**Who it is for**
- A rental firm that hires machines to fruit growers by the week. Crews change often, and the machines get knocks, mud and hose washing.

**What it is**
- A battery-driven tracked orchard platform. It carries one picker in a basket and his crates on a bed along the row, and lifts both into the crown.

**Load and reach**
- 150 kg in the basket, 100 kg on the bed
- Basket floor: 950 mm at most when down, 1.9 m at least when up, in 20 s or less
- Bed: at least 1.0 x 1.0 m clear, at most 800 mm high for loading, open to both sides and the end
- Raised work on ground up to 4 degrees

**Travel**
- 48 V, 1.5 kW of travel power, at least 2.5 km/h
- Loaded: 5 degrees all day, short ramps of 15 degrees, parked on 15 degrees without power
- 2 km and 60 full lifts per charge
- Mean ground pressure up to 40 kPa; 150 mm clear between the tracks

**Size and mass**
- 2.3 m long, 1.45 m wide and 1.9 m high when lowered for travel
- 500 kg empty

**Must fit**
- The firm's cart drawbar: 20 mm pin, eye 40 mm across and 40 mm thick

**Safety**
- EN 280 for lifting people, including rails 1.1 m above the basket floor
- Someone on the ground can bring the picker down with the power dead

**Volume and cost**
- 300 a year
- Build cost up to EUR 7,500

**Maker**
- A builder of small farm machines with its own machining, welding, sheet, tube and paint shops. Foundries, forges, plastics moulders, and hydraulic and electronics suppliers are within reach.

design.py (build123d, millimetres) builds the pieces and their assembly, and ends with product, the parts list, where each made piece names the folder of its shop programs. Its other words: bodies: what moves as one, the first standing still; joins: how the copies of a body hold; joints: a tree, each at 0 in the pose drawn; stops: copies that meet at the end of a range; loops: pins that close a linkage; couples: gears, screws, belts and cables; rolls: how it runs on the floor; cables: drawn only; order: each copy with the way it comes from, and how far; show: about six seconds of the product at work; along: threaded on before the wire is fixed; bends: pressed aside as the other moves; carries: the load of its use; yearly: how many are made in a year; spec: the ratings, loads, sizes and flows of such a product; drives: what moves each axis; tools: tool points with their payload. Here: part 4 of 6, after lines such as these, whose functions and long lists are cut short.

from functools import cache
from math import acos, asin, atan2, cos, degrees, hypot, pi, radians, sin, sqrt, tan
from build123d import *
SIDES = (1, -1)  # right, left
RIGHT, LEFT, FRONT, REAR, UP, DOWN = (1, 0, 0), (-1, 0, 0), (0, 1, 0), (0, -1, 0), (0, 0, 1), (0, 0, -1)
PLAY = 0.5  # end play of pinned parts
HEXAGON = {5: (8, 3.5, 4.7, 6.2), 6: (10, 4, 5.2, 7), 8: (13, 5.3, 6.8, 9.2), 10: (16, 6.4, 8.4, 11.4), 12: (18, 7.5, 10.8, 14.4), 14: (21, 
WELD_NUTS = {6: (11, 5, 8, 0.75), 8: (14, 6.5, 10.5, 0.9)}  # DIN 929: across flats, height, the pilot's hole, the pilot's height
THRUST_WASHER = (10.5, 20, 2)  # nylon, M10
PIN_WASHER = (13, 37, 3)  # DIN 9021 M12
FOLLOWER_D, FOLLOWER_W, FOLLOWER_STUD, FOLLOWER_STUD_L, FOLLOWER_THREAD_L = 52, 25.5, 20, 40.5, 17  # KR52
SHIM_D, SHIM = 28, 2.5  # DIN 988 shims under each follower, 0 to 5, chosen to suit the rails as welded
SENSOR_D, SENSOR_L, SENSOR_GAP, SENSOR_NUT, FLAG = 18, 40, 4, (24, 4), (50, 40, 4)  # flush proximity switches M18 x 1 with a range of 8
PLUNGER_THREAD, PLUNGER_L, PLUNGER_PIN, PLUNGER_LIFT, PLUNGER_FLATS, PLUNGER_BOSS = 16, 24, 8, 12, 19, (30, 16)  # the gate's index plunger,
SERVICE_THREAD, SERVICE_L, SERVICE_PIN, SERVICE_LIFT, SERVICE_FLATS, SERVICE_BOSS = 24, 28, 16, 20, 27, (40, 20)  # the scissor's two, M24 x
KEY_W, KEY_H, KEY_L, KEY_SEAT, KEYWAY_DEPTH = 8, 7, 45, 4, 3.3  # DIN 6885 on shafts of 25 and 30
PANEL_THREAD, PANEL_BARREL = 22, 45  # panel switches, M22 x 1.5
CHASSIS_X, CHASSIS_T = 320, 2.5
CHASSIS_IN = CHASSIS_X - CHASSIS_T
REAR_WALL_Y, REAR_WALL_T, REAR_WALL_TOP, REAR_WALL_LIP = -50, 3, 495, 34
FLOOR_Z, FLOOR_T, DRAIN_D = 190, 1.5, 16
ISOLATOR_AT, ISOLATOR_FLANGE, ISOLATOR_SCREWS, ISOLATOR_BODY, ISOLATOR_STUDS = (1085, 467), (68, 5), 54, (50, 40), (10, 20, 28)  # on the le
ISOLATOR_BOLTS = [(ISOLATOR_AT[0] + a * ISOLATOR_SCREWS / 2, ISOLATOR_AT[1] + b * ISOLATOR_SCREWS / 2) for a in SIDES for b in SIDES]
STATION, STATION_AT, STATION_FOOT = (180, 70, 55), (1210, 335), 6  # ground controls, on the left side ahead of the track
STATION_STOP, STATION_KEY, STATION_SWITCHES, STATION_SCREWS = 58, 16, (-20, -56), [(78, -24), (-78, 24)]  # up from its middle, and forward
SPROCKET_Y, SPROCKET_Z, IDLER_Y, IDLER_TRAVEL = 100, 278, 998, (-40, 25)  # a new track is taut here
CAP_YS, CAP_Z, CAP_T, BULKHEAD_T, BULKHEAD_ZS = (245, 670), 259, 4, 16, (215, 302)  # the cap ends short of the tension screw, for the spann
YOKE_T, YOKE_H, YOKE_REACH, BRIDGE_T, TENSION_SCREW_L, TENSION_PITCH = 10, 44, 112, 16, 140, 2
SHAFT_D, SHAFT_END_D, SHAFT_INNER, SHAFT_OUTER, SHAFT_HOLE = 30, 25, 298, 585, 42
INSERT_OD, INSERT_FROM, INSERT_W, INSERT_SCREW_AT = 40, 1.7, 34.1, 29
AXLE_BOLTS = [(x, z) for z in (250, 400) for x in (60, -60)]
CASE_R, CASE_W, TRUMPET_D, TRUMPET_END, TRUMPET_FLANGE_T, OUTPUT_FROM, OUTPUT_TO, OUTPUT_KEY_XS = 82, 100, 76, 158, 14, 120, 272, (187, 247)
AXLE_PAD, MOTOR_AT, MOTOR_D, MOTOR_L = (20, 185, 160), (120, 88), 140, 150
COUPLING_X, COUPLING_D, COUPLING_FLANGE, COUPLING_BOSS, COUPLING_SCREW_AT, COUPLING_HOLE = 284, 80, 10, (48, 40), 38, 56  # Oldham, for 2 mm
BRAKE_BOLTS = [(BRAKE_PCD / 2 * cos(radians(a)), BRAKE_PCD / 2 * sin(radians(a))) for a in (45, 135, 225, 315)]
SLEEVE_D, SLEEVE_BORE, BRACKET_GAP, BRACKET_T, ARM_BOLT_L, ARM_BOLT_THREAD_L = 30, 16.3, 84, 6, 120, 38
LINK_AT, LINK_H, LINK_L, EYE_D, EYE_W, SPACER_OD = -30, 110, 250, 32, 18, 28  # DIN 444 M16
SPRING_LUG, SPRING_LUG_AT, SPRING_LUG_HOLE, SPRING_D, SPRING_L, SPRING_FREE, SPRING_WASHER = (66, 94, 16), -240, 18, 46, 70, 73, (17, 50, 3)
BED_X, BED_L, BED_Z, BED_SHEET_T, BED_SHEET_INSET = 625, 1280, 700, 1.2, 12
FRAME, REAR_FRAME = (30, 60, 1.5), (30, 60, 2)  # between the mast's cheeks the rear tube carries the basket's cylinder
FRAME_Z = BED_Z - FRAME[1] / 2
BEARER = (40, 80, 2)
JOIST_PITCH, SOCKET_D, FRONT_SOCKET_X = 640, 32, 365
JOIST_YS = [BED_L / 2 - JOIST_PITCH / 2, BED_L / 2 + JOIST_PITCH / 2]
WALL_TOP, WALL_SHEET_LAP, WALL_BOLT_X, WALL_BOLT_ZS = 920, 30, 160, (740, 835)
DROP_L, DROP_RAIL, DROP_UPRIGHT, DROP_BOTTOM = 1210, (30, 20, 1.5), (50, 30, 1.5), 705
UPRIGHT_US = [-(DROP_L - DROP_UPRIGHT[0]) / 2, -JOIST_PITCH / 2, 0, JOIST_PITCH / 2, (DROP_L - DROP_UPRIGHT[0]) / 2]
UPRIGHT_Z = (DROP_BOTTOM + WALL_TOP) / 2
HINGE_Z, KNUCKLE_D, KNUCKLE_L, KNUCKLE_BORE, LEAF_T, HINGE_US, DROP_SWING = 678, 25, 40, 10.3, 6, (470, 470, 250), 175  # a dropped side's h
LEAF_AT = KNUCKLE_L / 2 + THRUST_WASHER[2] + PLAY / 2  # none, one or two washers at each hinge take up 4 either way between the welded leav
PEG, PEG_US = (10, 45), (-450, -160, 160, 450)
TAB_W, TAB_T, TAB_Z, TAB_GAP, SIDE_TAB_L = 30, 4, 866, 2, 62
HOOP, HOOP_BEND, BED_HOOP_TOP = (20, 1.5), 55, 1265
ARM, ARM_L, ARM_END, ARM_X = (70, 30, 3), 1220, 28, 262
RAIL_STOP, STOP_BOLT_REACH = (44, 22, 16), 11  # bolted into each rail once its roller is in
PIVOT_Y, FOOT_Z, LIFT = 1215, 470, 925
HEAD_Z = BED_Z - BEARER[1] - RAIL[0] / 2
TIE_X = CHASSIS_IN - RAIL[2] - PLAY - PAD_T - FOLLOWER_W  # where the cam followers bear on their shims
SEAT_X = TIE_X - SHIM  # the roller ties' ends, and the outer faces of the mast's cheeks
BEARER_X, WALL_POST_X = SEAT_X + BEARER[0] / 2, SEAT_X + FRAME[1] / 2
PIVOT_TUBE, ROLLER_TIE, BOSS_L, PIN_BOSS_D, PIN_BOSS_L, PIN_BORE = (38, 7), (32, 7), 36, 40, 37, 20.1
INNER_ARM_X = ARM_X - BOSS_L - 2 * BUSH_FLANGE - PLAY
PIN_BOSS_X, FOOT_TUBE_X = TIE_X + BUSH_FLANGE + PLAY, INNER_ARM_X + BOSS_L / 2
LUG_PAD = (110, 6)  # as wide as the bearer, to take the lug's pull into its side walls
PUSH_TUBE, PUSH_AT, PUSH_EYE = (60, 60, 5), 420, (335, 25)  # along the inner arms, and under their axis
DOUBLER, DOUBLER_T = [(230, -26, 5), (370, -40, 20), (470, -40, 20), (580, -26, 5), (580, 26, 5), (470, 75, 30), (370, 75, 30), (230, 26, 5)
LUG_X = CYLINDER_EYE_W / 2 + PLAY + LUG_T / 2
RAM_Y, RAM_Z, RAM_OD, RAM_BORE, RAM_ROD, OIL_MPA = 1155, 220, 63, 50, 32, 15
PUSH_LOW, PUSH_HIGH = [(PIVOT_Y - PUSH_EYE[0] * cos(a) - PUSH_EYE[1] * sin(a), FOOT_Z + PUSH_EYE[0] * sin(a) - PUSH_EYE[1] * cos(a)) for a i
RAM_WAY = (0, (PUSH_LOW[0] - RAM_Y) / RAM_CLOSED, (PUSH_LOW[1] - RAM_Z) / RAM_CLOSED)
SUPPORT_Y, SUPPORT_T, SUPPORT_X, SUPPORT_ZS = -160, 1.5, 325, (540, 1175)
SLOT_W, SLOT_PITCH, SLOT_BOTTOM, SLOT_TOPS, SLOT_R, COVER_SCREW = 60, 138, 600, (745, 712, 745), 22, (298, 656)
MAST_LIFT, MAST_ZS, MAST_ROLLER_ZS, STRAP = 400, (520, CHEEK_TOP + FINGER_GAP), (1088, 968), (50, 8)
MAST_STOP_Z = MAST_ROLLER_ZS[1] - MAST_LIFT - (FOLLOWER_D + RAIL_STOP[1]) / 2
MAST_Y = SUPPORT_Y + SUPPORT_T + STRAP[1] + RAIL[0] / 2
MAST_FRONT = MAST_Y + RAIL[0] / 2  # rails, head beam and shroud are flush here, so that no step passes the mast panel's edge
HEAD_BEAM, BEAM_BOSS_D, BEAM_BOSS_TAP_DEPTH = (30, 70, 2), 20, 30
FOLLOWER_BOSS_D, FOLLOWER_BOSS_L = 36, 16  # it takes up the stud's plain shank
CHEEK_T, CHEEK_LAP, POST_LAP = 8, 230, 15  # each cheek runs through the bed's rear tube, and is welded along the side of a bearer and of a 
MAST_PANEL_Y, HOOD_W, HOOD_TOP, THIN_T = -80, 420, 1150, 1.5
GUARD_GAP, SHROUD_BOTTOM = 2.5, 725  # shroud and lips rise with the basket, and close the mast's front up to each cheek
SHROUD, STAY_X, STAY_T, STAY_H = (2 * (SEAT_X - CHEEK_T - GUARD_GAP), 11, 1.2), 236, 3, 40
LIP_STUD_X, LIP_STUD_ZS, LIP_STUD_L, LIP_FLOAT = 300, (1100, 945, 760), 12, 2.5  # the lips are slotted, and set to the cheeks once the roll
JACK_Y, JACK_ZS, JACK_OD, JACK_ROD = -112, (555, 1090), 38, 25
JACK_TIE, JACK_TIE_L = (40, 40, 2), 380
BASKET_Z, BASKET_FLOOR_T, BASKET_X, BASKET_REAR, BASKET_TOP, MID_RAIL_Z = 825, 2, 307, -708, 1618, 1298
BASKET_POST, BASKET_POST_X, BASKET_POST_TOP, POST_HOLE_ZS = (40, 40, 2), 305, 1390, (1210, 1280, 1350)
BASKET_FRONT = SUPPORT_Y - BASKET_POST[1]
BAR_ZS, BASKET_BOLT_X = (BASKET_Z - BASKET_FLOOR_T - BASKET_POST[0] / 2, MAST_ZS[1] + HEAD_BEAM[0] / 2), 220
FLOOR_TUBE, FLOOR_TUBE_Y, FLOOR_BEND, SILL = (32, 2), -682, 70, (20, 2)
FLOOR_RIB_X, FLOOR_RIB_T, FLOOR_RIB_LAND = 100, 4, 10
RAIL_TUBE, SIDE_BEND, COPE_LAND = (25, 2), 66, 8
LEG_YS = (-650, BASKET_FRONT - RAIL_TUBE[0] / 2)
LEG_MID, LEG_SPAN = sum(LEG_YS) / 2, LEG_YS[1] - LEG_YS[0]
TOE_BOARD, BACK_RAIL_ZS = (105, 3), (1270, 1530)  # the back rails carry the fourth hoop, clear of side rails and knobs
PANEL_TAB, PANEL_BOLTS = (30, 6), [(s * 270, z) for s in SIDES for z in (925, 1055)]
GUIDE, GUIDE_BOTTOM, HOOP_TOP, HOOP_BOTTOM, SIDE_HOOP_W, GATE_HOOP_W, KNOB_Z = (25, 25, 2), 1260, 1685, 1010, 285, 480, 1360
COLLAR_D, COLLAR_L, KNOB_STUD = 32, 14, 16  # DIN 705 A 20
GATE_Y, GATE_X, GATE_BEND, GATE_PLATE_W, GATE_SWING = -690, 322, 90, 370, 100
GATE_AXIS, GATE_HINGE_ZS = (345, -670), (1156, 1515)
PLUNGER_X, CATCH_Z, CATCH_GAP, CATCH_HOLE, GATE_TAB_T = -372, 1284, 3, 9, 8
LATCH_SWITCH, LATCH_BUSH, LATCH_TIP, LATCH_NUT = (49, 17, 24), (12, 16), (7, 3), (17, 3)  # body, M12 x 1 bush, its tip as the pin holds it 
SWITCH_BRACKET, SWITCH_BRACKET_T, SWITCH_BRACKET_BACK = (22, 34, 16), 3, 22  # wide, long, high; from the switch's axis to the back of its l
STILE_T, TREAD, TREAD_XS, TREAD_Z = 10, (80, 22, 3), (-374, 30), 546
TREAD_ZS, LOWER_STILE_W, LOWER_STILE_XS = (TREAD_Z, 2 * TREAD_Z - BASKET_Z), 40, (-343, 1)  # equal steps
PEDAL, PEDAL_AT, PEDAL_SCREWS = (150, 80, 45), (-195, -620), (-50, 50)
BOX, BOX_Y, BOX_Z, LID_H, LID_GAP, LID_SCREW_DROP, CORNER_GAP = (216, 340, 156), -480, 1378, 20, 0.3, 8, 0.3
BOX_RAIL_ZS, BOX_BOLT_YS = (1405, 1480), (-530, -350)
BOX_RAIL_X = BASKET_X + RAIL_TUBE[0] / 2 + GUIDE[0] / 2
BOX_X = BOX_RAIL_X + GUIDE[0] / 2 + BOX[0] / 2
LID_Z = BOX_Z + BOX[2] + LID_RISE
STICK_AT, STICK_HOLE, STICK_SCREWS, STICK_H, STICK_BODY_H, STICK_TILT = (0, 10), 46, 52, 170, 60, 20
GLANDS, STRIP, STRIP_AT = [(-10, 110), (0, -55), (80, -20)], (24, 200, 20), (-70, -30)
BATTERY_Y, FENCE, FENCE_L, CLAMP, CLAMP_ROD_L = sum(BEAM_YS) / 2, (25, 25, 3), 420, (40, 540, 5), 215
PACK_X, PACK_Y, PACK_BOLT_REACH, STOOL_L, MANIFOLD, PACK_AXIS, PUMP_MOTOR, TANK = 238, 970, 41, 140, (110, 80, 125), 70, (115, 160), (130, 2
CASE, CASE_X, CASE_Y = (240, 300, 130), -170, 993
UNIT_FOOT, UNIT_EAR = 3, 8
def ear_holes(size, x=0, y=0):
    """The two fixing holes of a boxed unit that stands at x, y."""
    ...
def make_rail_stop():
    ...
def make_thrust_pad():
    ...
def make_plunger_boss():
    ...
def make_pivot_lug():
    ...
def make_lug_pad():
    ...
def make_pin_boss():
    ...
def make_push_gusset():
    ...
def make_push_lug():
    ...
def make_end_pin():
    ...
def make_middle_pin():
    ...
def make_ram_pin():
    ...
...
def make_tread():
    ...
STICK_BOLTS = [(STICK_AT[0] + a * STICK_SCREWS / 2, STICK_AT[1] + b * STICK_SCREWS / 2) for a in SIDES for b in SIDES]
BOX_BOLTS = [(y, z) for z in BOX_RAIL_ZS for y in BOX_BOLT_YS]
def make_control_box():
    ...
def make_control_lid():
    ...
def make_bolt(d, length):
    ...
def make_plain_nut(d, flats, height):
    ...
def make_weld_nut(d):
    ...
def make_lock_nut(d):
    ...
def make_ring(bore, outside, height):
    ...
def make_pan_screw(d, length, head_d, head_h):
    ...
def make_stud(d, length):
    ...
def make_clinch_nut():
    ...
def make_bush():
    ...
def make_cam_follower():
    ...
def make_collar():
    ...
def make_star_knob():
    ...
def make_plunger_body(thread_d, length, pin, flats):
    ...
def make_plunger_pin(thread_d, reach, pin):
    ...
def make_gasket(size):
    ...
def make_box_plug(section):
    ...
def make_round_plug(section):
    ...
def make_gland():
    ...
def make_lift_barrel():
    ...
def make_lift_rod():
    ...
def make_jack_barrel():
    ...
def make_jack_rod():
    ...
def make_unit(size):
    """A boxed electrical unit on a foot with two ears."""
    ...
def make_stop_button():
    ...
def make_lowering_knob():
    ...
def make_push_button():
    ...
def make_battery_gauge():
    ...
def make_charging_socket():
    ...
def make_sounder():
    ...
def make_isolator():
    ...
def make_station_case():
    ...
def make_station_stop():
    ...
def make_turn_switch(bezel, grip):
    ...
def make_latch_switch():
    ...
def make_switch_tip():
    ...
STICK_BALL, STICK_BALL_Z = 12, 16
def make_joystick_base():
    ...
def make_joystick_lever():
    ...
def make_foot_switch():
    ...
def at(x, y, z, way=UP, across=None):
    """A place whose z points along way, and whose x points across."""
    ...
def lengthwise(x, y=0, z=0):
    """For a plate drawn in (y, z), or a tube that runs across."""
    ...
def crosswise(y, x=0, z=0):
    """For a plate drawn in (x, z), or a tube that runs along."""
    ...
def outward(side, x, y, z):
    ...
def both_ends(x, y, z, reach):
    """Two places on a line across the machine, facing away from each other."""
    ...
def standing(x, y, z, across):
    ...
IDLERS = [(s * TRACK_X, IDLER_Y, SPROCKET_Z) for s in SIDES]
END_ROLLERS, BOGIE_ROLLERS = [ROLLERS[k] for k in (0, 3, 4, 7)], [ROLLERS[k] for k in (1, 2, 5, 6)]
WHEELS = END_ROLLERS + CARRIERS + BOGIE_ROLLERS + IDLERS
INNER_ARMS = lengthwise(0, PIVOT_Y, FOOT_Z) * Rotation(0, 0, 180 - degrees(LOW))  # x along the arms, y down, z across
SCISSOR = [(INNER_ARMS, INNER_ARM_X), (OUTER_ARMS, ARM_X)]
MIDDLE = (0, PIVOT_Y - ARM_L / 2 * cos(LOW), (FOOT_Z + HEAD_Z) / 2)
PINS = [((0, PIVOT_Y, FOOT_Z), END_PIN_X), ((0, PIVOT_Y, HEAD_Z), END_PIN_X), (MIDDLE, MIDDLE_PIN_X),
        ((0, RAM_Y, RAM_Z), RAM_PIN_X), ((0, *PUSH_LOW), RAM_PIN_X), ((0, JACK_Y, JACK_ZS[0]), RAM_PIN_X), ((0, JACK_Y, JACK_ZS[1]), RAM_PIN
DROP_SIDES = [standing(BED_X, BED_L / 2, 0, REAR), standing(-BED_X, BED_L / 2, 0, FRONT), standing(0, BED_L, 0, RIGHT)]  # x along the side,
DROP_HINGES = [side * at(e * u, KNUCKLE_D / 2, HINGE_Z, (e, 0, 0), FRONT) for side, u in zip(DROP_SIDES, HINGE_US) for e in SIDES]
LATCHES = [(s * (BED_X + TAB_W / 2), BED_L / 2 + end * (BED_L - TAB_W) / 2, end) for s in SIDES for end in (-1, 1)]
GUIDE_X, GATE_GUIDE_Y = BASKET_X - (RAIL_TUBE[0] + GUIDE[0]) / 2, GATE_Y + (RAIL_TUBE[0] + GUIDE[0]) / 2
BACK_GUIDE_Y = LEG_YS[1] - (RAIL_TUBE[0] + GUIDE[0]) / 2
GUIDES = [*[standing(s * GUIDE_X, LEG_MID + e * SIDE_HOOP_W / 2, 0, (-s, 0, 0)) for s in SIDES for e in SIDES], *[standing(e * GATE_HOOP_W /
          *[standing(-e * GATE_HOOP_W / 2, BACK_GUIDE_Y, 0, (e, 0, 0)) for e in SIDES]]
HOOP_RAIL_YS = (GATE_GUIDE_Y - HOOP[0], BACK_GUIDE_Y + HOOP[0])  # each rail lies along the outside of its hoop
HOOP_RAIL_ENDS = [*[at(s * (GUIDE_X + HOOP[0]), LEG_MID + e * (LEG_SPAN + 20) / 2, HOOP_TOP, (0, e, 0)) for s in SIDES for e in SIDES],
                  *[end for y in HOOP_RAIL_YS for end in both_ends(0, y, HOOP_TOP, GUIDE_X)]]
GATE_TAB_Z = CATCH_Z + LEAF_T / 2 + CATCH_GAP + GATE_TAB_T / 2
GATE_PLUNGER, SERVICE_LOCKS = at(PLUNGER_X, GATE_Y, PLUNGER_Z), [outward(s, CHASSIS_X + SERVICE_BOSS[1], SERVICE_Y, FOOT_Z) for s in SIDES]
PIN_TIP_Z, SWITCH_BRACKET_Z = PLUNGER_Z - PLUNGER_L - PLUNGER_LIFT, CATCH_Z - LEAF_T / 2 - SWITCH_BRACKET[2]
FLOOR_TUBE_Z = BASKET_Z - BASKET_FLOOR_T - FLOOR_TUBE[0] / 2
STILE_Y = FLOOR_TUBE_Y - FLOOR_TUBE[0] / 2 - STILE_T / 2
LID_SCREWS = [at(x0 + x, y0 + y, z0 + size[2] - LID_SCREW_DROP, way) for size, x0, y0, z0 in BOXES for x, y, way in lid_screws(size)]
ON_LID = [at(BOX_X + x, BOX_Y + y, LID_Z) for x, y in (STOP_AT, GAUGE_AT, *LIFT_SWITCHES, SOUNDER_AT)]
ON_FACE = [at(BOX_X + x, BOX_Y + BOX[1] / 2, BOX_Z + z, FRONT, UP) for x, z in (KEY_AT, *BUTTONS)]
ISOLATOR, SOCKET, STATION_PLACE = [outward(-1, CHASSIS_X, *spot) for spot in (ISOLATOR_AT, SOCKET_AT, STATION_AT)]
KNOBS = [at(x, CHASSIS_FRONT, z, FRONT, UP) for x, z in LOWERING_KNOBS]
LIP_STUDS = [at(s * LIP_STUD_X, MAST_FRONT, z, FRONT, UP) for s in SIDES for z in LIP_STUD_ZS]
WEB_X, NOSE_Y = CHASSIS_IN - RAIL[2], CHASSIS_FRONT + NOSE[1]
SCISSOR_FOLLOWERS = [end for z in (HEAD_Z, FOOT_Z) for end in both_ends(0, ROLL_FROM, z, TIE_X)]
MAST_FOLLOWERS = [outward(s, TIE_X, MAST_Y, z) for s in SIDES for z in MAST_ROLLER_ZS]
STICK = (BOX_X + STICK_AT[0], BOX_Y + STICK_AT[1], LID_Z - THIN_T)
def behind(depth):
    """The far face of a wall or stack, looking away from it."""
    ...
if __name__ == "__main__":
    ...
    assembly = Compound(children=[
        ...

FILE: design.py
        *[INNER_ARMS * at(PUSH_AT + PUSH_TUBE[0] / 2, 0, s * (INNER_ARM_X - ARM[1] / 2 - DOUBLER_T), (0, s, 0), RIGHT) * make_push_gusset() for s in SIDES],  # Push gusset
        *[INNER_ARMS * at(0, 0, s * LUG_X) * make_push_lug() for s in SIDES],  # Push lug
        *[end * make_bush() for z, reach in ((FOOT_Z, FOOT_TUBE_X), (HEAD_Z, TIE_X)) for end in both_ends(0, PIVOT_Y, z, reach)],  # Bush
        *[end * make_bush() for _, x in SCISSOR for s in SIDES for end in both_ends(s * x, *MIDDLE[1:], BOSS_L / 2)],  # Bush
        *[end * make_cam_follower() for end in SCISSOR_FOLLOWERS],  # Cam follower
        *[lengthwise(*spot) * make_end_pin() for spot, _ in PINS[:2]],  # End pin
        lengthwise(*MIDDLE) * make_middle_pin(),  # Middle pin-1
        *[lengthwise(*spot) * make_ram_pin() for spot, _ in PINS[3:]],  # Ram pin
        *[end * make_ring(*PIN_WASHER) for spot, reach in PINS for end in both_ends(*spot, reach)],  # Pin washer
        *[end * make_bolt(12, 25) for spot, reach in PINS for end in both_ends(*spot, reach + PIN_WASHER[2])],  # Pin bolt
        at(0, RAM_Y, RAM_Z, RAM_WAY, RIGHT) * make_lift_barrel(),  # Lift barrel-1
        at(0, *PUSH_LOW, RAM_WAY, RIGHT) * make_lift_rod(),  # Lift rod-1

        *[at(s * (BED_X - FRAME[0] / 2), BED_L / 2, FRAME_Z, (0, -s, 0), (s, 0, 0)) * make_frame_side() for s in SIDES],  # Frame side
        lengthwise(0, BED_L - FRAME[0] / 2, FRAME_Z) * make_frame_front(),  # Frame front-1
        at(0, FRAME[0] / 2, FRAME_Z, LEFT, REAR) * make_frame_rear(),  # Frame rear-1
        *[at(s * (BED_X + SEAT_X) / 2, FRAME[0] / 2, FRAME_Z, (s, 0, 0), REAR) * make_rear_stub() for s in SIDES],  # Rear stub
        *[crosswise(BED_L / 2, s * BEARER_X, BED_Z - BEARER[1] / 2) * make_bearer() for s in SIDES],  # Bearer
        *[at(s * BEARER_X, BED_L - FRAME[0] - LUG_PAD[0] / 2, BED_Z - BEARER[1] - LUG_PAD[1] / 2) * make_lug_pad() for s in SIDES],  # Lug pad
        *[lengthwise(s * BEARER_X, PIVOT_Y, HEAD_Z) * make_pivot_lug() for s in SIDES],  # Pivot lug
        *[lengthwise(s * (PIN_BOSS_X + PIN_BOSS_L / 2), PIVOT_Y, HEAD_Z) * make_pin_boss() for s in SIDES],  # Pin boss
        *[lengthwise(0, y, FRAME_Z) * make_inner_joist() for y in JOIST_YS],  # Inner joist
        *[lengthwise(s * sum(OUTER_JOIST_XS) / 2, y, FRAME_Z) * make_outer_joist() for s in SIDES for y in JOIST_YS],  # Outer joist
        at(0, 0, BED_Z + BED_SHEET_T / 2) * make_bed_sheet(),  # Bed sheet-1
        at(0, FRAME[0] / 2, WALL_TOP - WALL_TUBE[0] / 2, RIGHT, UP) * make_wall_rail(),  # Wall rail-1
        *[standing(s * (BED_X - WALL_TUBE[0] / 2), FRAME[0] / 2, (BED_Z + WALL_TOP) / 2, (s, 0, 0)) * make_corner_post() for s in SIDES],  # Corner post
        *[at(s * WALL_POST_X, FRAME[0] / 2, WALL_POST_Z) * make_wall_post() for s in SIDES],  # Wall post
        *[at(s * WALL_BOLT_X, FRAME[0] / 2, WALL_POST_Z) * make_bolt_post() for s in SIDES],  # Bolt post
        *[crosswise(FRAME[0] / 2, s * WALL_BOLT_X, z) * make_post_sleeve() for s in SIDES for z in WALL_BOLT_ZS],  # Post sleeve
        crosswise(FRAME[0] + THIN_T / 2) * make_wall_sheet(),  # Wall sheet-1
        *[standing(x, y, TAB_Z - TAB_T / 2, (x, 0, 0)) * make_wall_tab() for x, y, end in LATCHES if end < 0],  # Wall tab
        *[hinge * make_knuckle() for hinge in DROP_HINGES],  # Knuckle

        *[lengthwise(s * (SEAT_X - CHEEK_T / 2)) * make_mast_cheek() for s in SIDES],  # Mast cheek
        *[outward(s, SEAT_X - CHEEK_T - FOLLOWER_BOSS_L / 2, MAST_Y, z) * make_follower_boss() for s in SIDES for z in MAST_ROLLER_ZS],  # Follower boss
        crosswise(MAST_PANEL_Y - THIN_T / 2) * make_mast_panel(),  # Mast panel-1
        at(0, (MAST_PANEL_Y + FRAME[0]) / 2, HOOD_TOP, FRONT, RIGHT) * make_hood(),  # Hood-1
        *[at(0, -JACK_TIE[1] / 2, z, RIGHT, UP) * make_jack_tie() for z in WALL_BOLT_ZS],  # Jack tie
        *[crosswise(-JACK_TIE[1] / 2, x, z) * make_bar_sleeve() for x, z in WALL_BOLTS],  # Bar sleeve
        *[lengthwise(s * LUG_X) * make_jack_foot() for s in SIDES],  # Jack foot
        *[at(x, FRAME[0] + THIN_T, z, FRONT) * make_ring(*PIN_WASHER) for x, z in WALL_BOLTS],  # Wall washer
        *[at(x, FRAME[0] + THIN_T + PIN_WASHER[2], z, FRONT) * make_bolt(12, 90) for x, z in WALL_BOLTS],  # Wall bolt
        *[crosswise(-JACK_TIE[1], x, z) * make_lock_nut(12) for x, z in WALL_BOLTS],  # Wall nut
        *[end * make_cam_follower() for end in MAST_FOLLOWERS],  # Cam follower
        *[end * at(0, 0, FOLLOWER_W) * make_thrust_pad() for end in SCISSOR_FOLLOWERS + MAST_FOLLOWERS],  # Thrust pad
        *[end * behind(0) * make_ring(FOLLOWER_STUD, SHIM_D, SHIM) for end in SCISSOR_FOLLOWERS + MAST_FOLLOWERS],  # Shim pack
        *[end * behind(SHIM + CHEEK_T + FOLLOWER_BOSS_L) * make_plain_nut(20, 30, 10) for end in MAST_FOLLOWERS],  # Follower nut
        at(0, JACK_Y, JACK_ZS[0]) * make_jack_barrel(),  # Jack barrel-1
        at(0, JACK_Y, JACK_ZS[1]) * make_jack_rod(),  # Jack rod-1

        *[side * lengthwise(0, -DROP_RAIL[0] / 2, z) * make_drop_rail() for z in (DROP_BOTTOM + DROP_RAIL[1] / 2, WALL_TOP - DROP_RAIL[1] / 2) for side in DROP_SIDES],  # Drop rail
        *[side * at(u, -DROP_RAIL[0] / 2, UPRIGHT_Z) * make_upright() for side in DROP_SIDES for u in UPRIGHT_US],  # Upright
        *[side * at(u, -DROP_RAIL[0] / 2, WALL_TOP - DROP_RAIL[1] - PEG[1] / 2) * make_rope_peg() for side in DROP_SIDES[:2] for u in PEG_US],  # Rope peg
        *[side * lengthwise(e * (u + LEAF_AT + LEAF_T / 2), KNUCKLE_D / 2, HINGE_Z) * make_drop_leaf() for side, u in zip(DROP_SIDES, HINGE_US) for e in SIDES],  # Drop leaf
        *[hinge * behind(KNUCKLE_L / 2) * make_bolt(10, 65) for hinge in DROP_HINGES],  # Hinge bolt
        *[hinge * at(0, 0, KNUCKLE_L / 2) * make_ring(*THRUST_WASHER) for hinge in DROP_HINGES],  # Hinge washer
        *[hinge * at(0, 0, LEAF_AT + LEAF_T + PLAY / 2) * make_lock_nut(10) for hinge in DROP_HINGES],  # Lock nut M10
        *[standing(x, y, TAB_Z - 1.5 * TAB_T - TAB_GAP, (0, end, 0)) * make_side_tab() for x, y, end in LATCHES],  # Side tab
        *[standing(x, y, TAB_Z - TAB_T / 2, (x, 0, 0)) * make_front_tab() for x, y, end in LATCHES if end > 0],  # Front tab
        *[standing(x, y, TAB_Z, (0, -end, 0)) * make_latch_pin() for x, y, end in LATCHES],  # Latch pin
        *[side * at(0, -DROP_RAIL[0] / 2, BED_HOOP_FOOT) * make_bed_hoop() for side in DROP_SIDES],  # Bed hoop
        *[side * at(e * JOIST_PITCH / 2, -DROP_UPRIGHT[1], UPRIGHT_Z, REAR) * make_weld_nut(6) for side in DROP_SIDES for e in SIDES],  # Hoop nut
        *[side * at(e * JOIST_PITCH / 2, -DROP_UPRIGHT[1] - WELD_NUTS[6][1], UPRIGHT_Z, REAR) * make_bolt(6, 35) for side in DROP_SIDES for e in SIDES],  # Hoop bolt

        *[standing(s * CHASSIS_IN, MAST_Y, sum(MAST_ZS) / 2, (0, s, 0)) * make_mast_rail() for s in SIDES],  # Mast rail
        *[lengthwise(s * (WEB_X - RAIL_STOP[2] / 2), MAST_Y, MAST_STOP_Z) * make_rail_stop() for s in SIDES],  # Rail stop
        *[outward(s, CHASSIS_IN, MAST_Y + e * STOP_BOLT_REACH, MAST_STOP_Z) * make_bolt(8, 20) for s in SIDES for e in SIDES],  # Stop bolt
        at(0, MAST_FRONT - HEAD_BEAM[1] / 2, BAR_ZS[1], RIGHT, UP) * make_head_beam(),  # Head beam-1
        *[crosswise(MAST_FRONT - BEAM_BOSS_L / 2, s * BASKET_BOLT_X, BAR_ZS[1]) * make_beam_boss() for s in SIDES],  # Beam boss
        *[crosswise(SUPPORT_Y + SUPPORT_T + STRAP[1] / 2, 0, z) * make_carriage_strap() for z in (BAR_ZS[0], COVER_SCREW[1])],  # Carriage strap
        *[lengthwise(s * LUG_X) * make_jack_head() for s in SIDES],  # Jack head
        standing(0, MAST_FRONT, (SHROUD_BOTTOM + MAST_ZS[1]) / 2, LEFT) * make_mast_shroud(),  # Mast shroud-1
        *[lengthwise(s * STAY_X) * make_shroud_stay() for s in SIDES],  # Shroud stay
        *[at(0, MAST_FRONT + THIN_T / 2, 0, (0, -s, 0), (s, 0, 0)) * make_rail_lip() for s in SIDES],  # Rail lip
        *[spot * behind(0) * make_stud(6, LIP_STUD_L) for spot in LIP_STUDS],  # Lip stud
        *[spot * at(0, 0, THIN_T) * make_lock_nut(6) for spot in LIP_STUDS],  # Lip nut
        crosswise(SUPPORT_Y + SUPPORT_T / 2) * make_support_plate(),  # Support plate-1
        *[crosswise(SUPPORT_Y, s * COVER_SCREW[0], COVER_SCREW[1]) * make_bolt(6, 8) for s in SIDES],  # Cover screw
        *[crosswise(BASKET_FRONT, s * BASKET_BOLT_X, BAR_ZS[0]) * make_bolt(12, 65) for s in SIDES],  # Lower basket bolt
        *[crosswise(BASKET_FRONT, s * BASKET_BOLT_X, BAR_ZS[1]) * make_bolt(12, 65) for s in SIDES],  # Upper basket bolt
        *[at(s * BASKET_BOLT_X, SUPPORT_Y + SUPPORT_T + STRAP[1], BAR_ZS[0], FRONT) * make_lock_nut(12) for s in SIDES],  # Lock nut M12

        *[at(s * BASKET_POST_X, SUPPORT_Y - BASKET_POST[1] / 2, BASKET_POST_Z) * make_basket_post() for s in SIDES],  # Basket post
        *[at(0, SUPPORT_Y - BASKET_POST[1] / 2, z, RIGHT, UP) * make_basket_bar() for z in BAR_ZS],  # Basket bar
        *[crosswise(SUPPORT_Y - BASKET_POST[1] / 2, s * BASKET_BOLT_X, z) * make_bar_sleeve() for z in BAR_ZS for s in SIDES],  # Bar sleeve
        *[at(s * BASKET_POST_X, SUPPORT_Y - BASKET_POST[1] / 2, BASKET_POST_TOP) * make_box_plug(BASKET_POST) for s in SIDES],  # Post plug
        crosswise(BASKET_FRONT, 0, FLOOR_TUBE_Z) * make_floor_frame(),  # Floor frame-1
        *[lengthwise(s * FLOOR_RIB_X, 0, FLOOR_TUBE_Z) * make_floor_rib() for s in SIDES],  # Floor rib
        at(0, 0, BASKET_Z - BASKET_FLOOR_T / 2) * make_basket_floor(),  # Basket floor-1
        lengthwise(0, GATE_Y, BASKET_Z + SILL[0] / 2) * make_sill(),  # Sill-1
        crosswise(GATE_Y + (SILL[0] + TOE_BOARD[1]) / 2) * make_toe_board(),  # Toe board-1
        *[end * make_round_plug(SILL) for end in both_ends(0, GATE_Y, BASKET_Z + SILL[0] / 2, BASKET_X)],  # Sill plug
        *[standing(s * BASKET_X, LEG_MID, BASKET_Z, FRONT) * make_side_frame() for s in SIDES],  # Side frame
        *[crosswise(LEG_MID, s * BASKET_X, MID_RAIL_Z) * make_side_rail() for s in SIDES],  # Side rail
        *[lengthwise(0, LEG_YS[1], z) * make_back_rail() for z in BACK_RAIL_ZS],  # Back rail
        *[lengthwise(s * (BASKET_X + (RAIL_TUBE[0] + THIN_T) / 2), LEG_MID) * make_side_panel() for s in SIDES],  # Side panel
        crosswise(BASKET_FRONT - THIN_T / 2) * make_back_panel(),  # Back panel-1
        *[crosswise(BASKET_FRONT + PANEL_TAB[1] / 2, x, z) * make_panel_tab() for x, z in PANEL_BOLTS],  # Panel tab
        *[crosswise(BASKET_FRONT - THIN_T, x, z) * make_bolt(8, 16) for x, z in PANEL_BOLTS],  # Panel bolt
        *[at(BOX_RAIL_X, LEG_MID, z, FRONT, UP) * make_box_rail() for z in BOX_RAIL_ZS],  # Box rail
        *[lengthwise(BOX_RAIL_X, y, z) * make_rail_sleeve() for y, z in BOX_BOLTS],  # Rail sleeve
        crosswise(STILE_Y) * make_wide_stile(),  # Wide stile-1
        crosswise(STILE_Y) * make_narrow_stile(),  # Narrow stile-1
        *[at(sum(TREAD_XS) / 2, STILE_Y, z, RIGHT, REAR) * make_tread() for z in TREAD_ZS],  # Tread
        *[crosswise(STILE_Y, x) * make_lower_stile() for x in LOWER_STILE_XS],  # Lower stile
        *[guide * at(0, 0, GUIDE_Z) * make_hoop_guide() for guide in GUIDES],  # Hoop guide
        *[guide * at(GUIDE[0] / 2, 0, KNOB_Z, RIGHT) * make_weld_nut(8) for guide in GUIDES],  # Weld nut
        *[guide * at(HOOP[0] / 2 + KNOB_STUD, 0, KNOB_Z, RIGHT) * make_star_knob() for guide in GUIDES],  # Star knob
        *[standing(s * GUIDE_X, LEG_MID, HOOP_BOTTOM, FRONT) * make_side_hoop() for s in SIDES],  # Side hoop
        *[at(0, y, HOOP_BOTTOM) * make_gate_hoop() for y in (GATE_GUIDE_Y, BACK_GUIDE_Y)],  # Gate hoop
        *[crosswise(LEG_MID, s * (GUIDE_X + HOOP[0]), HOOP_TOP) * make_side_hoop_rail() for s in SIDES],  # Side hoop rail
        *[lengthwise(0, y, HOOP_TOP) * make_gate_hoop_rail() for y in HOOP_RAIL_YS],  # Gate hoop rail
        *[end * make_round_plug(SILL) for end in HOOP_RAIL_ENDS],  # Sill plug
        *[guide * at(0, 0, HOOP_BOTTOM) * make_collar() for guide in GUIDES],  # Collar
        *[guide * at(HOOP[0] / 2 + 8, 0, HOOP_BOTTOM + COLLAR_L / 2, RIGHT) * make_stud(6, 8) for guide in GUIDES],  # Collar screw
        *[at(0, GATE_Y, MID_RAIL_Z, way, RIGHT) * make_gate_bow() for way in (UP, DOWN)],  # Gate bow
        lengthwise(0, GATE_Y, MID_RAIL_Z) * make_gate_rail(),  # Gate rail-1
        crosswise(GATE_Y - (RAIL_TUBE[0] + FLOOR_T) / 2) * make_gate_plate(),  # Gate plate-1
        *[at(*GATE_AXIS, z - LEAF_T / 2) * make_post_leaf() for z in GATE_HINGE_ZS],  # Post leaf
        *[at(*GATE_AXIS, z) * make_ring(*THRUST_WASHER) for z in GATE_HINGE_ZS],  # Thrust washer
        *[at(*GATE_AXIS, z + THRUST_WASHER[2] + LEAF_T / 2) * make_gate_leaf() for z in GATE_HINGE_ZS],  # Gate leaf
        *[at(*GATE_AXIS, z + THRUST_WASHER[2] + LEAF_T) * make_bolt(10, 30) for z in GATE_HINGE_ZS],  # Gate bolt
        *[at(*GATE_AXIS, z - LEAF_T, DOWN) * make_lock_nut(10) for z in GATE_HINGE_ZS],  # Lock nut M10
        at(0, 0, CATCH_Z) * make_gate_catch(),  # Gate catch-1
        at(0, 0, GATE_TAB_Z) * make_gate_tab(),  # Gate tab-1
        GATE_PLUNGER * at(0, 0, -PLUNGER_BOSS[1] / 2) * make_plunger_boss(),  # Plunger boss-1
        GATE_PLUNGER * make_plunger_body(PLUNGER_THREAD, PLUNGER_L, PLUNGER_PIN, PLUNGER_FLATS),  # Plunger body-1
        GATE_PLUNGER * make_plunger_pin(PLUNGER_THREAD, PLUNGER_L + PLUNGER_LIFT, PLUNGER_PIN),  # Plunger pin-1
        at(PLUNGER_X, GATE_Y, SWITCH_BRACKET_Z) * make_switch_bracket(),  # Switch bracket-1
        at(PLUNGER_X, GATE_Y, PIN_TIP_Z - LATCH_TIP[1]) * make_latch_switch(),  # Latch switch-1
        at(PLUNGER_X, GATE_Y, PIN_TIP_Z) * make_switch_tip(),  # Switch tip-1
        *[at(PLUNGER_X, GATE_Y, SWITCH_BRACKET_Z + rise, way) * make_plain_nut(LATCH_BUSH[0], *LATCH_NUT) for rise, way in ((SWITCH_BRACKET_T, UP), (0, DOWN))],  # Latch nut
        at(*PEDAL_AT, BASKET_Z) * make_foot_switch(),  # Foot switch-1
        *[at(PEDAL_AT[0] + x, PEDAL_AT[1], BASKET_Z - BASKET_FLOOR_T, DOWN) * make_pan_screw(5, 10, 9.5, 3.7) for x in PEDAL_SCREWS],  # Screw M5x10

        at(BOX_X, BOX_Y, BOX_Z) * make_control_box(),  # Control box-1
        at(BOX_X, BOX_Y, LID_Z, DOWN, RIGHT) * make_control_lid(),  # Control lid-1
        at(BOX_X, BOX_Y, LID_Z - THIN_T) * make_gasket(BOX),  # Control gasket-1
        *[outward(-1, GUIDE[0] / 2 - BOX_RAIL_X, y, z) * make_bolt(6, 35) for y, z in BOX_BOLTS],  # Box bolt
        *[outward(1, BOX_X - BOX[0] / 2 + THIN_T, y, z) * make_lock_nut(6) for y, z in BOX_BOLTS],  # Lock nut M6
        *[spot * behind(THIN_T) * make_clinch_nut() for spot in LID_SCREWS],  # Clinch nut
        *[spot * at(0, 0, THIN_T + LID_GAP) * make_pan_screw(5, 10, 9.5, 3.7) for spot in LID_SCREWS],  # Screw M5x10
        at(BOX_X + STRIP_AT[0], BOX_Y + STRIP_AT[1], BOX_Z + THIN_T) * make_unit(STRIP),  # Terminal strip-1
        *[at(BOX_X + x, BOX_Y + y, BOX_Z + THIN_T + UNIT_FOOT) * make_pan_screw(5, 12, 9.5, 3.7) for x, y in ear_holes(STRIP, *STRIP_AT)],  # Screw M5x12
        *[at(BOX_X + x, BOX_Y + y, BOX_Z, DOWN) * make_lock_nut(5) for x, y in ear_holes(STRIP, *STRIP_AT)],  # Lock nut M5
        at(*STICK) * make_joystick_base(),  # Joystick base-1
        at(*STICK) * at(0, 0, STICK_BALL_Z) * make_joystick_lever(),  # Joystick lever-1
        *[at(BOX_X + x, BOX_Y + y, LID_Z) * make_pan_screw(5, 12, 9.5, 3.7) for x, y in STICK_BOLTS],  # Screw M5x12
        ON_LID[0] * make_stop_button(),  # Stop button-1
        ON_LID[1] * make_battery_gauge(),  # Battery gauge-1
        *[spot * make_turn_switch(30, (26, 8, 12)) for spot in ON_LID[2:4]],  # Lift switch
        ON_LID[4] * make_sounder(),  # Sounder-1
        ON_FACE[0] * make_turn_switch(30, (22, 3, 26)),  # Key switch-1
        *[spot * make_push_button() for spot in ON_FACE[1:]],  # Push button
        ISOLATOR * make_isolator(),  # Isolator-1
        *[outward(-1, CHASSIS_X + ISOLATOR_FLANGE[1], y, z) * make_pan_screw(5, 16, 9.5, 3.7) for y, z in ISOLATOR_BOLTS],  # Isolator screw
        *[at(-CHASSIS_IN, y, z, RIGHT) * make_lock_nut(5) for y, z in ISOLATOR_BOLTS],  # Isolator nut
        SOCKET * make_charging_socket(),  # Charging socket-1
        STATION_PLACE * make_station_case(),  # Station case-1
        STATION_PLACE * at(STATION_STOP, 0, STATION[2]) * make_station_stop(),  # Station stop-1
        *[STATION_PLACE * at(*spot, STATION_FOOT) * make_pan_screw(5, 16, 9.5, 3.7) for spot in STATION_SCREWS],  # Station screw
        *[STATION_PLACE * at(*spot, -CHASSIS_T, DOWN) * make_lock_nut(5) for spot in STATION_SCREWS],  # Station nut
        *[spot * make_lowering_knob() for spot in KNOBS],  # Lowering knob
        *[spot * behind(THIN_T) * make_plain_nut(22, 27, 5) for spot in ON_LID + ON_FACE],  # Panel nut
        *[spot * behind(CHASSIS_T) * make_plain_nut(22, 27, 5) for spot in (SOCKET, *KNOBS)],  # Panel nut
        *[at(BOX_X + x, BOX_Y + y, BOX_Z, DOWN) * make_gland() for x, y in GLANDS],  # Gland
        *[at(BOX_X + x, BOX_Y + y, BOX_Z + THIN_T) * make_plain_nut(25, 32, 6) for x, y in GLANDS],  # Gland nut
    ])


# ---------------------------------------------------------------- the product

def c(name, first=1, last=None):
    """The copies of a piece from first to last."""
    return [f"{name}-{k}" for k in range(first, (last or first) + 1)]


def pick(name, *numbers):
    return [f"{name}-{k}" for k in numbers]


def one(*names):
    return [f"{name}-1" for name in names]


def made(names, material, finish):
    return {name: {"folder": name.lower().replace(" ", "_"), "material": material, "finish": finish} for name in names.split(", ")}


def bought(name, finish, material, grams, *threads, **more):
    return {"bought": name, "finish": finish, "material": material, "grams": grams, **({"threads": list(threads)} if threads else {}), **more}


def thread(male, d, pitch, start, end):
    return {"male": male, "d": d, "pitch": pitch, "from": list(start), "to": list(end)}


def on_axis(male, d, pitch, start, end):
    return thread(male, d, pitch, (0, 0, start), (0, 0, end))


def joined(how, these, those):
    """Pairs two lists of copies; a shorter second list is shared out evenly."""
    return [[copy, those[k * len(those) // len(these)], how] for k, copy in enumerate(these)]


def weld(these, *others):
    return [join for those in others for join in joined("weld", these, those)]


def put(copies, way=UP, travel=400):
    return {"put": copies, "from": list(way), "travel": travel}


def route(copies, *moves):
    return {"put": copies, "path": [list(move) for move in moves]}


def first(copies):
    return {"put": copies}


def group(name, *steps):
    return {"group": name, "steps": list(steps)}


def from_sides(copies, travel, inside=False):
    """The first half of the copies from the right, the second from the left; inside turns that round."""
    half = len(copies) // 2
    return [put(copies[:half], LEFT if inside else RIGHT, travel), put(copies[half:], RIGHT if inside else LEFT, travel)]


def from_ends(copies, travel):
    """Copies that alternate between the right and the left end of something."""
    return [put(copies[::2], RIGHT, travel), put(copies[1::2], LEFT, travel)]


def hinge(name, on, spot, axis, span=None, **more):
    return {"name": name, "type": "hinge", "on": on, "moves": more.pop("moves", name), "at": list(spot), "axis": list(axis), **({"range": span} if span else {}), **more}


def slide(name, on, spot, axis, span, **more):
    return {**hinge(name, on, spot, axis, span, **more), "type": "slide"}


def way_of(place):
    return tuple(round(v, 4) + 0 for v in Plane(place).z_dir)


def against(way):
    return tuple(-v for v in way)


BLACK, RED, BRIGHT, ZINC = "#1b1c1e paint", "#d3150e paint", "stainless steel", "zinc steel"
S235, S355, DC01, STEEL = "mild steel S235", "structural steel S355", "steel DC01", "steel"
GEARING, MOTOR_NM, HOLDING_NM, MOTOR_RPM, PUMP_L_MIN, RELIEF_MPA, JACK_MPA, JACK_RELIEF_MPA = 42, 4.8, 8, 3000, 2.4, 16, 7.5, 8
AXLE = (f"differential gear motor axle 48 V 1500 W {MOTOR_RPM} rpm {GEARING}:1 with Hall sensors, two brake flanges, "
        f"on its motor a spring-applied brake of {HOLDING_NM} N m that 12 V 25 W or a hand lever releases, "
        "and in its case a spring-applied differential lock that 12 V 15 W from the brake's plug releases")
BRAKE = "power-on electromagnetic multi-disc brake, 200 N m at 12 V 30 W, its torque following the current, 25 bore"
CASTER = "swivel castor 240 x 55, 400 kg"
PACK = ("hydraulic power pack 48 V 800 W 2.4 l/min with 12 V start relay, two 12 V double-lock solenoid valves, "
        f"relief valves {RELIEF_MPA} and {JACK_RELIEF_MPA} MPa, flow-regulated automatic lowering valve, hand pump, 3 l tank, "
        "and from each outlet straight to the tank a cable-pulled lowering valve with a flow regulator of its own")
# The ram has 2 of stroke to spare with the bed on its buffers, and 5 with the rollers at their stops.
RAM = "single-acting hydraulic cylinder 50/32 x 170, 375 between pins closed, with self-lubricating eye bushes and hose-burst valve"
# The lowered basket rests on the closed jack, which has 5 of stroke to spare at the mast's stops.
JACK = "plunger hydraulic cylinder 25 x 405, 535 between pins closed, with self-lubricating eye bushes and hose-burst valve"
GROUND_STATION = "control station IP66 with latching emergency stop, 1 NC, spring-return changeover key switch, two spring-return selectors up-off-down, and a gland in its back"
PLUNGER, SERVICE = "spring index plunger M16 x 1.5, pin 8, stroke 12", "spring index plunger M24 x 2, hardened pin 16, stroke 20, with rest position"
LIMIT_SWITCH = "sealed plunger limit switch, M12 x 1 bush, 1 NO, 3 N, pre-travel 0.5, overtravel 5, IP67"
JOYSTICK, FLANGE = "two-axis Hall joystick 12 V, spring-centred", "flange bearing unit UCFL205"
PANEL = on_axis(True, PANEL_THREAD, 1.5, 0, -PANEL_BARREL)
ENTRY_NAMES = ("Drive entry", "Battery entry", "Panel entry", "Harness entry")

# Bolts and studs in tapped holes are set with medium thread locker; the screws through the electrics box's floor are set in sealant.
# Raceways and webs inside the rails are left bare and greased.
PIECES = {
    **made("Chassis floor, Right side, Left side, Front wall, Nose plate, Hitch lug, Cross beam, Front beam, Beam collar, Pack stool, Battery fence, Rest post, Post cap, "
           "Side ledge, Horn cap, Front post, Front rail, Hitch plate, Pump cover, Post flange, Coupling guard, Switch flag, Switch shelf, Switch bracket, Rope peg, Panel tab, "
           "Track tie, Bulkhead, Caster bracket, Yoke leg, Yoke bridge, Yoke guide, Battery clamp, Drop rail, Upright, Drop leaf, Side tab, Front tab, Head beam, Beam boss, Shroud stay, Carriage strap, Jack head, Jack tie, Jack foot, "
           "Basket post, Basket bar, Floor frame, Floor rib, Basket floor, Sill, Toe board, Side rail, Back rail, Box rail, Tread, Hoop guide, Gate rail, Post leaf, Gate leaf, "
           "Gate catch, Gate tab, Plunger boss, Service boss, Beam sleeve, Bar sleeve, Rail sleeve", S235, BLACK),
    **made("Rear wall, Front ledge, Caster beam, Side frame, Gate bow, Wide stile, Narrow stile, Lower stile, "
           "Ram lug, Service rail, Roller rail, Mast rail, Foot lug, Foot boss, Track plate, Track cap, Sprocket, Sprocket hub, Scissor arm, Arm boss, Foot tube, Head tube, Roller tie, Doubler, Gusset, Push gusset, Push tube, Push lug", S355, BLACK),
    **made("Mast shroud, Side panel, Back panel, Gate plate, Control lid, Electrics box, Electrics lid", DC01, BLACK),
    **made("Caster arm, Arm end, Arm sleeve, Caster plate, Frame side, Frame front, Rear stub, Inner joist, Outer joist, Wall rail, Corner post, Wall post, Bolt post, Post sleeve, Wall tab, Knuckle", S235, RED),
    **made("Bogie plate, Spring lug, Arm rib, Frame rear, Bearer, Lug pad, Pivot lug, Pin boss, Mast cheek, Follower boss", S355, RED),
    **made("Bed sheet, Wall sheet, Mast panel, Hood, Rail lip, Support plate, Control box", DC01, RED),
    **made("Roller, Carrier roller, Idler", "cast iron", BLACK),
    **made("Long axle, Short axle, End pin, Middle pin", "hardened shaft steel", "chrome"),
    **made("Sprocket shaft, Ram pin", "alloy steel 42CrMo4", "blackened steel"),
    **made("Slot bush, Eye spacer, Keeper, Latch pin, Rail stop", S235, ZINC),
    **made("Thrust pad", "acetal (POM)", "#e8e6dc plastic"),
    **made("Bed hoop, Side hoop, Gate hoop, Side hoop rail, Gate hoop rail", "stainless steel 304", BRIGHT),
    **made("Interlock board", "FR4", "green"),
    **{name: {"bought": size} for name, size in {
        "Axle bolt": "ISO4017 M12x25", "Idler bolt": "ISO4017 M12x40", "Pin bolt": "ISO4017 M12x25", "Tension screw": f"ISO4017 M16x{TENSION_SCREW_L}",
        "Case bolt": "ISO4017 M10x20", "Brake bolt": "ISO4017 M8x70", "Flange bolt": "ISO4017 M14x40", "Caster bolt": "ISO4017 M10x25", "Gate bolt": "ISO4017 M10x30",
        "Pack bolt": "ISO4017 M10x70", "Hinge bolt": "ISO4017 M10x65", "Hoop bolt": "ISO4017 M6x35", "Box bolt": "ISO4017 M6x35", "Cover screw": "ISO4017 M6x8", "Lower basket bolt": "ISO4017 M12x65",
        "Upper basket bolt": "ISO4017 M12x65", "Wall bolt": "ISO4017 M12x90", "Wall nut": "ISO7040 M12", "Nut M16": "ISO4032 M16", "Follower nut": "ISO4035 M20x1.5", **{f"Lock nut M{d}": f"ISO7040 M{d}" for d in HEXAGON},
        "Hub set screw": "ISO4026 M8x16", "Collar screw": "ISO4026 M6x8", "Insert screw": "ISO4026 M6x8", "Clamp rod": f"ROD M8x{CLAMP_ROD_L}", "Unit screw": "ISO7045 M5x16", "Screw M5x10": "ISO7045 M5x10", "Screw M5x12": "ISO7045 M5x12",
        "Stop bolt": "ISO4017 M8x20", "Hitch bolt": "ISO4017 M8x20", "Post bolt": "ISO4017 M8x20", "Post nut": "ISO7040 M8", "Guard bolt": "ISO4017 M10x20", "Guard nut": "ISO7040 M10",
        "Cover bolt": "ISO4017 M8x16", "Horn screw": "ISO4017 M8x16", "Panel bolt": "ISO4017 M8x16", "Coupling screw": "ISO4026 M6x8",
        "Isolator screw": "ISO7045 M5x16", "Isolator nut": "ISO7040 M5", "Station screw": "ISO7045 M5x16", "Station nut": "ISO7040 M5", "Lip nut": "ISO7040 M6",
        "Board screw": "ISO7045 M3x6", "Standoff": "STANDOFF M3x10", "Clinch nut": "CLINCH M5", "Thrust washer": "NYLON M10", "Hinge washer": "NYLON M10"}.items()},
    "Track": bought("rubber track 180 x 60 x 44 with steel bars and cords", "black rubber", "rubber NR", 20000),
    **{name: {"bought": "BEARING 6204"} for name in ("Outer ring", "Inner ring")},  # ordered as 2RS, sealed on both sides
    "Hub seal": bought("radial shaft seal with dust lip DIN 3760 AS 20 x 47 x 7, packed with grease", "black rubber", "rubber NBR", 17),
    "Circlip": bought("circlip DIN 471 20 x 1.2", "blackened steel", "spring steel", 1.3, flexible=True),
    "Shim pack": bought("pack of shim washers DIN 988 20 x 28, 0.5 and 1 thick", STEEL, STEEL, 6),
    "Lip stud": bought(f"threaded weld stud ISO 13918 PT M6 x {LIP_STUD_L}", BLACK, S235, 2.5, on_axis(True, 6, 1, 0, -LIP_STUD_L)),
    "Arm bolt": bought("hexagon bolt with plain shank ISO 4014 M16 x 120, class 10.9", ZINC, STEEL, 220, on_axis(True, 16, 2, ARM_BOLT_THREAD_L - ARM_BOLT_L, -ARM_BOLT_L)),
    "Bush": bought("self-lubricating graphite-plugged flanged bronze bush 20 x 25 x 20", "bronze", "phosphor bronze", 42),
    "Arm bush": bought("self-lubricating PTFE-lined wrapped bronze bush ISO 3547 16 x 18 x 20", "bronze", "phosphor bronze", 8),
    "Key": bought("parallel key DIN 6885 A 8 x 7 x 45", STEEL, STEEL, 19),
    **{name: bought("washer DIN 9021 M12", ZINC, STEEL, 22) for name in ("Pin washer", "Wall washer")},
    "Spring washer": bought("washer DIN 9021 M16", ZINC, STEEL, 41),
    "Cam follower": bought("sealed cam follower KR52-PP with hexagon socket", STEEL, "bearing steel 100Cr6", 460, on_axis(True, FOLLOWER_STUD, 1.5, FOLLOWER_THREAD_L - FOLLOWER_STUD_L, -FOLLOWER_STUD_L)),
    "Buffer": bought("polyurethane buffer 40 x 60 with M10 stud", "#d8d49a plastic", "TPU", 105, on_axis(True, 10, 1.5, 0, -12)),
    "Caster spring": bought(f"polyurethane rubber spring 46 x 17, 92 Shore A, free length {SPRING_FREE}", "#c98a1e plastic", "TPU", 125),
    "Eye bolt": bought("eye bolt DIN 444 M16 x 250", ZINC, STEEL, 450, on_axis(True, 16, 2, -60, -LINK_L)),
    "Bearing housing": bought(FLANGE, "#2f62a8 paint", "cast iron", 450),
    "Bearing insert": bought(FLANGE, STEEL, "bearing steel 100Cr6", 190, thread(False, 6, 1, (SHAFT_END_D / 2, 0, INSERT_SCREW_AT), (INSERT_OD / 2, 0, INSERT_SCREW_AT))),

    "Axle case": bought(AXLE, "aluminium", "aluminium A380", 14000, *[thread(False, 10, 1.5, (REAR_WALL_Y - SPROCKET_Y, z - SPROCKET_Z, x), (REAR_WALL_Y - SPROCKET_Y + AXLE_PAD[0], z - SPROCKET_Z, x)) for x, z in AXLE_BOLTS],
                        *[thread(False, 8, 1.25, (x, y, e * TRUMPET_END), (x, y, e * (TRUMPET_END - TRUMPET_FLANGE_T))) for e in SIDES for x, y in BRAKE_BOLTS]),
    "Drive motor": bought(AXLE, "black paint", STEEL, 7500),
    "Holding brake": bought(AXLE, ZINC, STEEL, 1500),
    "Axle output": bought(AXLE, STEEL, STEEL, 560),
    "Brake field": bought(BRAKE, ZINC, STEEL, 5200),
    "Brake rotor": bought(BRAKE, STEEL, STEEL, 1100),
    "Coupling hub": bought("hub of an Oldham coupling 80, 280 N m peak, bore 25 with keyway", "blackened steel", "steel C45", 810,
                           thread(False, 6, 1, (SHAFT_END_D / 2 + KEYWAY_DEPTH, 0, COUPLING_SCREW_AT), (COUPLING_BOSS[0] / 2, 0, COUPLING_SCREW_AT))),
    "Coupling disc": bought("self-lubricating disc of an Oldham coupling 80, 280 N m peak", "bronze", "phosphor bronze", 590),
    "Caster top": bought(CASTER, ZINC, STEEL, 900),
    "Caster fork": bought(CASTER, "#8fa596 paint", STEEL, 1800),
    "Caster wheel": bought(CASTER, "black plastic", "PA6", 1000),
    "Caster tyre": bought(CASTER, "#d3150e plastic", "TPU", 950),
    "Lift barrel": bought(RAM, BLACK, STEEL, 3900),
    "Lift rod": bought(RAM, "chrome", STEEL, 2400),
    "Jack barrel": bought(JACK, BLACK, STEEL, 2600),
    "Jack rod": bought(JACK, "chrome", STEEL, 2300),
    "Pump manifold": bought(PACK, "aluminium", "aluminium 6061-T6", 4000, *[thread(False, 10, 1.5, (e * PACK_BOLT_REACH, 0, 0), (e * PACK_BOLT_REACH, 0, 22)) for e in SIDES]),
    "Pump motor": bought(PACK, "black paint", STEEL, 5500),
    "Oil tank": bought(PACK, "#e6e2d0 plastic", "HDPE", 2900),
    "Pump lever": bought("hand pump lever 16 x 600 with grip", ZINC, STEEL, 430),
    "Battery": bought("sealed lead-acid battery 12 V 48 Ah with pole covers", "#3a3d42 plastic", "ABS", 14000),
    "Battery liner": bought("self-adhesive EPDM foam strip 20 x 12", "black rubber", "foam", 35),
    "Controller": bought("brushless motor controller 48 V 100 A", "aluminium", "aluminium 6063-T6", 1200),
    "Converter": bought("DC-DC converter 48 V to 12 V 15 A, short-circuit proof", "aluminium", "aluminium A380", 300),
    "Contactor": bought("main contactor 150 A, coil 12 V", "black plastic", "PA6-GF30 V0", 480),
    "Fuse": bought("fuse block 58 V with a 125 A main fuse and blade fuses of 20 A and 5 A", "black plastic", "PA6-GF30 V0", 130),
    "Tilt switch": bought("tilt switch 12 V, 5 degrees", "#e0b020 plastic", "ABS", 60),
    "Terminal strip": bought("plug-in terminal strip, 24-way", "#b8b8b0 plastic", "PA6 V0", 140),
    "Proximity switch": bought("inductive proximity switch M18 x 1, flush, range 8, 12 V NPN, IP67", "nickel", "brass C360", 45, on_axis(True, SENSOR_D, 1, 0, -SENSOR_L)),
    "Switch nut": bought("lock nut M18 x 1", "nickel", "brass C360", 7, on_axis(False, SENSOR_D, 1, 0, SENSOR_NUT[1])),
    "Latch switch": bought(LIMIT_SWITCH, "black plastic", "PA6-GF30 V0", 40, on_axis(True, LATCH_BUSH[0], 1, 0, -LATCH_BUSH[1])),
    "Switch tip": bought(LIMIT_SWITCH, BRIGHT, "stainless steel 304", 5),
    "Latch nut": bought("lock nut M12 x 1", "nickel", "brass C360", 3, on_axis(False, LATCH_BUSH[0], 1, 0, LATCH_NUT[1])),
    **{name: bought("membrane cable entry grommet IP66 for a 50 hole", "black rubber", "rubber EPDM", 18) for name in ENTRY_NAMES},
    "Wall grommet": bought("grommet 15 x 26 x 2.5", "black rubber", "rubber EPDM", 4),
    **{name: bought(f"ribbed tube plug {size}", "black plastic", "LDPE", grams) for name, size, grams in (("Beam plug", "60 x 40", 12), ("Post plug", "40 x 40", 7), ("Sill plug", "20", 2))},
    **{name: bought("weld nut DIN 929 M8", BLACK, S235, 6, on_axis(False, 8, 1.25, -WELD_NUTS[8][3], WELD_NUTS[8][1])) for name in ("Weld nut", "Chassis nut")},
    "Hoop nut": bought("weld nut DIN 929 M6", BLACK, S235, 3, on_axis(False, 6, 1, -WELD_NUTS[6][3], WELD_NUTS[6][1])),
    **{name: bought(f"self-adhesive EPDM foam gasket 12 x 4, {size[0]} x {size[1]}", "black rubber", "foam", 8) for name, size in (("Control gasket", BOX), ("Electrics gasket", CASE))},
    "Star knob": bought("star knob 40 with M8 x 16 screw", "black plastic", "PA6-GF30", 30, on_axis(True, 8, 1.25, 0, -KNOB_STUD)),
    "Collar": bought("shaft collar DIN 705 A 20", BRIGHT, "stainless steel 304", 50, thread(False, 6, 1, (HOOP[0] / 2, 0, COLLAR_L / 2), (COLLAR_D / 2, 0, COLLAR_L / 2))),
    "Plunger body": bought(PLUNGER, ZINC, STEEL, 40, on_axis(True, PLUNGER_THREAD, 1.5, 0, -PLUNGER_L)),
    "Plunger pin": bought(PLUNGER, "black plastic", STEEL, 30),
    "Service lock": bought(SERVICE, ZINC, STEEL, 95, on_axis(True, SERVICE_THREAD, 2, 0, -SERVICE_L)),
    "Service pin": bought(SERVICE, "black plastic", STEEL, 110),
    "Foot switch": bought("dead-man foot switch 12 V 10 A, IP66", "#e8b019 paint", "aluminium A380", 520, *[thread(False, 5, 0.8, (x, 0, 0), (x, 0, 12)) for x in PEDAL_SCREWS]),
    "Joystick base": bought(JOYSTICK, "black plastic", "PA6-GF30", 320, *[thread(False, 5, 0.8, (x - STICK_AT[0], y - STICK_AT[1], 0), (x - STICK_AT[0], y - STICK_AT[1], -12)) for x, y in STICK_BOLTS]),
    "Joystick lever": bought(JOYSTICK, "black plastic", "PA6-GF30", 130),
    "Stop button": bought("emergency stop button 22 mm, latching, 1 NC", "red plastic", "PA6", 70, PANEL),
    "Battery gauge": bought("battery gauge 12 V with 0-5 V input, 22 mm", "black plastic", "ABS", 35, PANEL),
    "Lift switch": bought("selector switch 22 mm, up-off-down, spring return", "black plastic", "PA6", 55, PANEL),
    "Key switch": bought("key switch 22 mm", "black plastic", "PA6", 70, PANEL),
    "Push button": bought("push button 22 mm", "black plastic", "PA6", 45, PANEL),
    "Sounder": bought("panel sounder 22 mm, 12 V 20 mA", "black plastic", "PA6", 25, PANEL),
    "Station case": bought(GROUND_STATION, "black plastic", "PC", 480),
    "Station stop": bought(GROUND_STATION, "red plastic", "PA6", 30),
    "Isolator": bought("battery isolator switch 48 V 200 A, flange mounted", "red plastic", "PA6-GF30 V0", 280),
    "Charging socket": bought("charging socket 48 V 15 A with drive-inhibit pin", "black plastic", "PA6-GF30 V0", 50, PANEL),
    "Lowering knob": bought("spring-return pull knob 22 mm with its Bowden cable", "black plastic", "PA6", 120, PANEL),
    "Panel nut": bought("lock nut M22 x 1.5", "black plastic", "PA6", 2, on_axis(False, PANEL_THREAD, 1.5, 0, 5)),
    "Gland": bought("cable gland M25 x 1.5", "#d9d9d2 plastic", "PA6", 18, on_axis(True, 25, 1.5, 0, -10)),
    "Gland nut": bought("lock nut M25 x 1.5", "#d9d9d2 plastic", "PA6", 3, on_axis(False, 25, 1.5, 0, 6)),
}
PIECES["Bulkhead"]["threads"] = [thread(False, 16, TENSION_PITCH, (0, SPROCKET_Z, -BULKHEAD_T / 2), (0, SPROCKET_Z, BULKHEAD_T / 2))]

SIDE_NAMES, DROP_NAMES = ("right", "left"), ("right side", "left side", "front side")
DROP_WAYS, HOOP_NAMES = (RIGHT, LEFT, FRONT), ("right hoop", "left hoop", "gate hoop", "back hoop")
WHEEL_COPIES = c("Roller", 1, 4) + c("Carrier roller", 1, 2) + c("Roller", 5, 8) + c("Idler", 1, 2)
WHEEL_AXLES = c("Long axle", 1, 6) + c("Short axle", 1, 6)
WHEEL_NAMES = [copy.lower().replace("-", " ") for copy in WHEEL_COPIES]
WHEEL_SIDES = [0 if x > 0 else 1 for x, _, _ in WHEELS]
WHEEL_CARRIERS = [f"{SIDE_NAMES[k]} bogie" if spot in BOGIE_ROLLERS else f"{SIDE_NAMES[k]} yoke" if spot in IDLERS else "chassis" for spot, k in zip(WHEELS, WHEEL_SIDES)]
HOOPS, SIDE_PLATES, PIVOT_TUBES = c("Side hoop", 1, 2) + c("Gate hoop", 1, 2), one("Right side", "Left side"), one("Foot tube", "Head tube")
HOOP_RAILS = c("Side hoop rail", 1, 2) + c("Gate hoop rail", 1, 2)
FRAME_ENDS = one("Frame front", "Frame rear") + c("Rear stub", 1, 2)
LID_DEVICES, FACE_DEVICES = one("Stop button", "Battery gauge", "Sounder") + c("Lift switch", 1, 2), one("Key switch") + c("Push button", 1, 3)
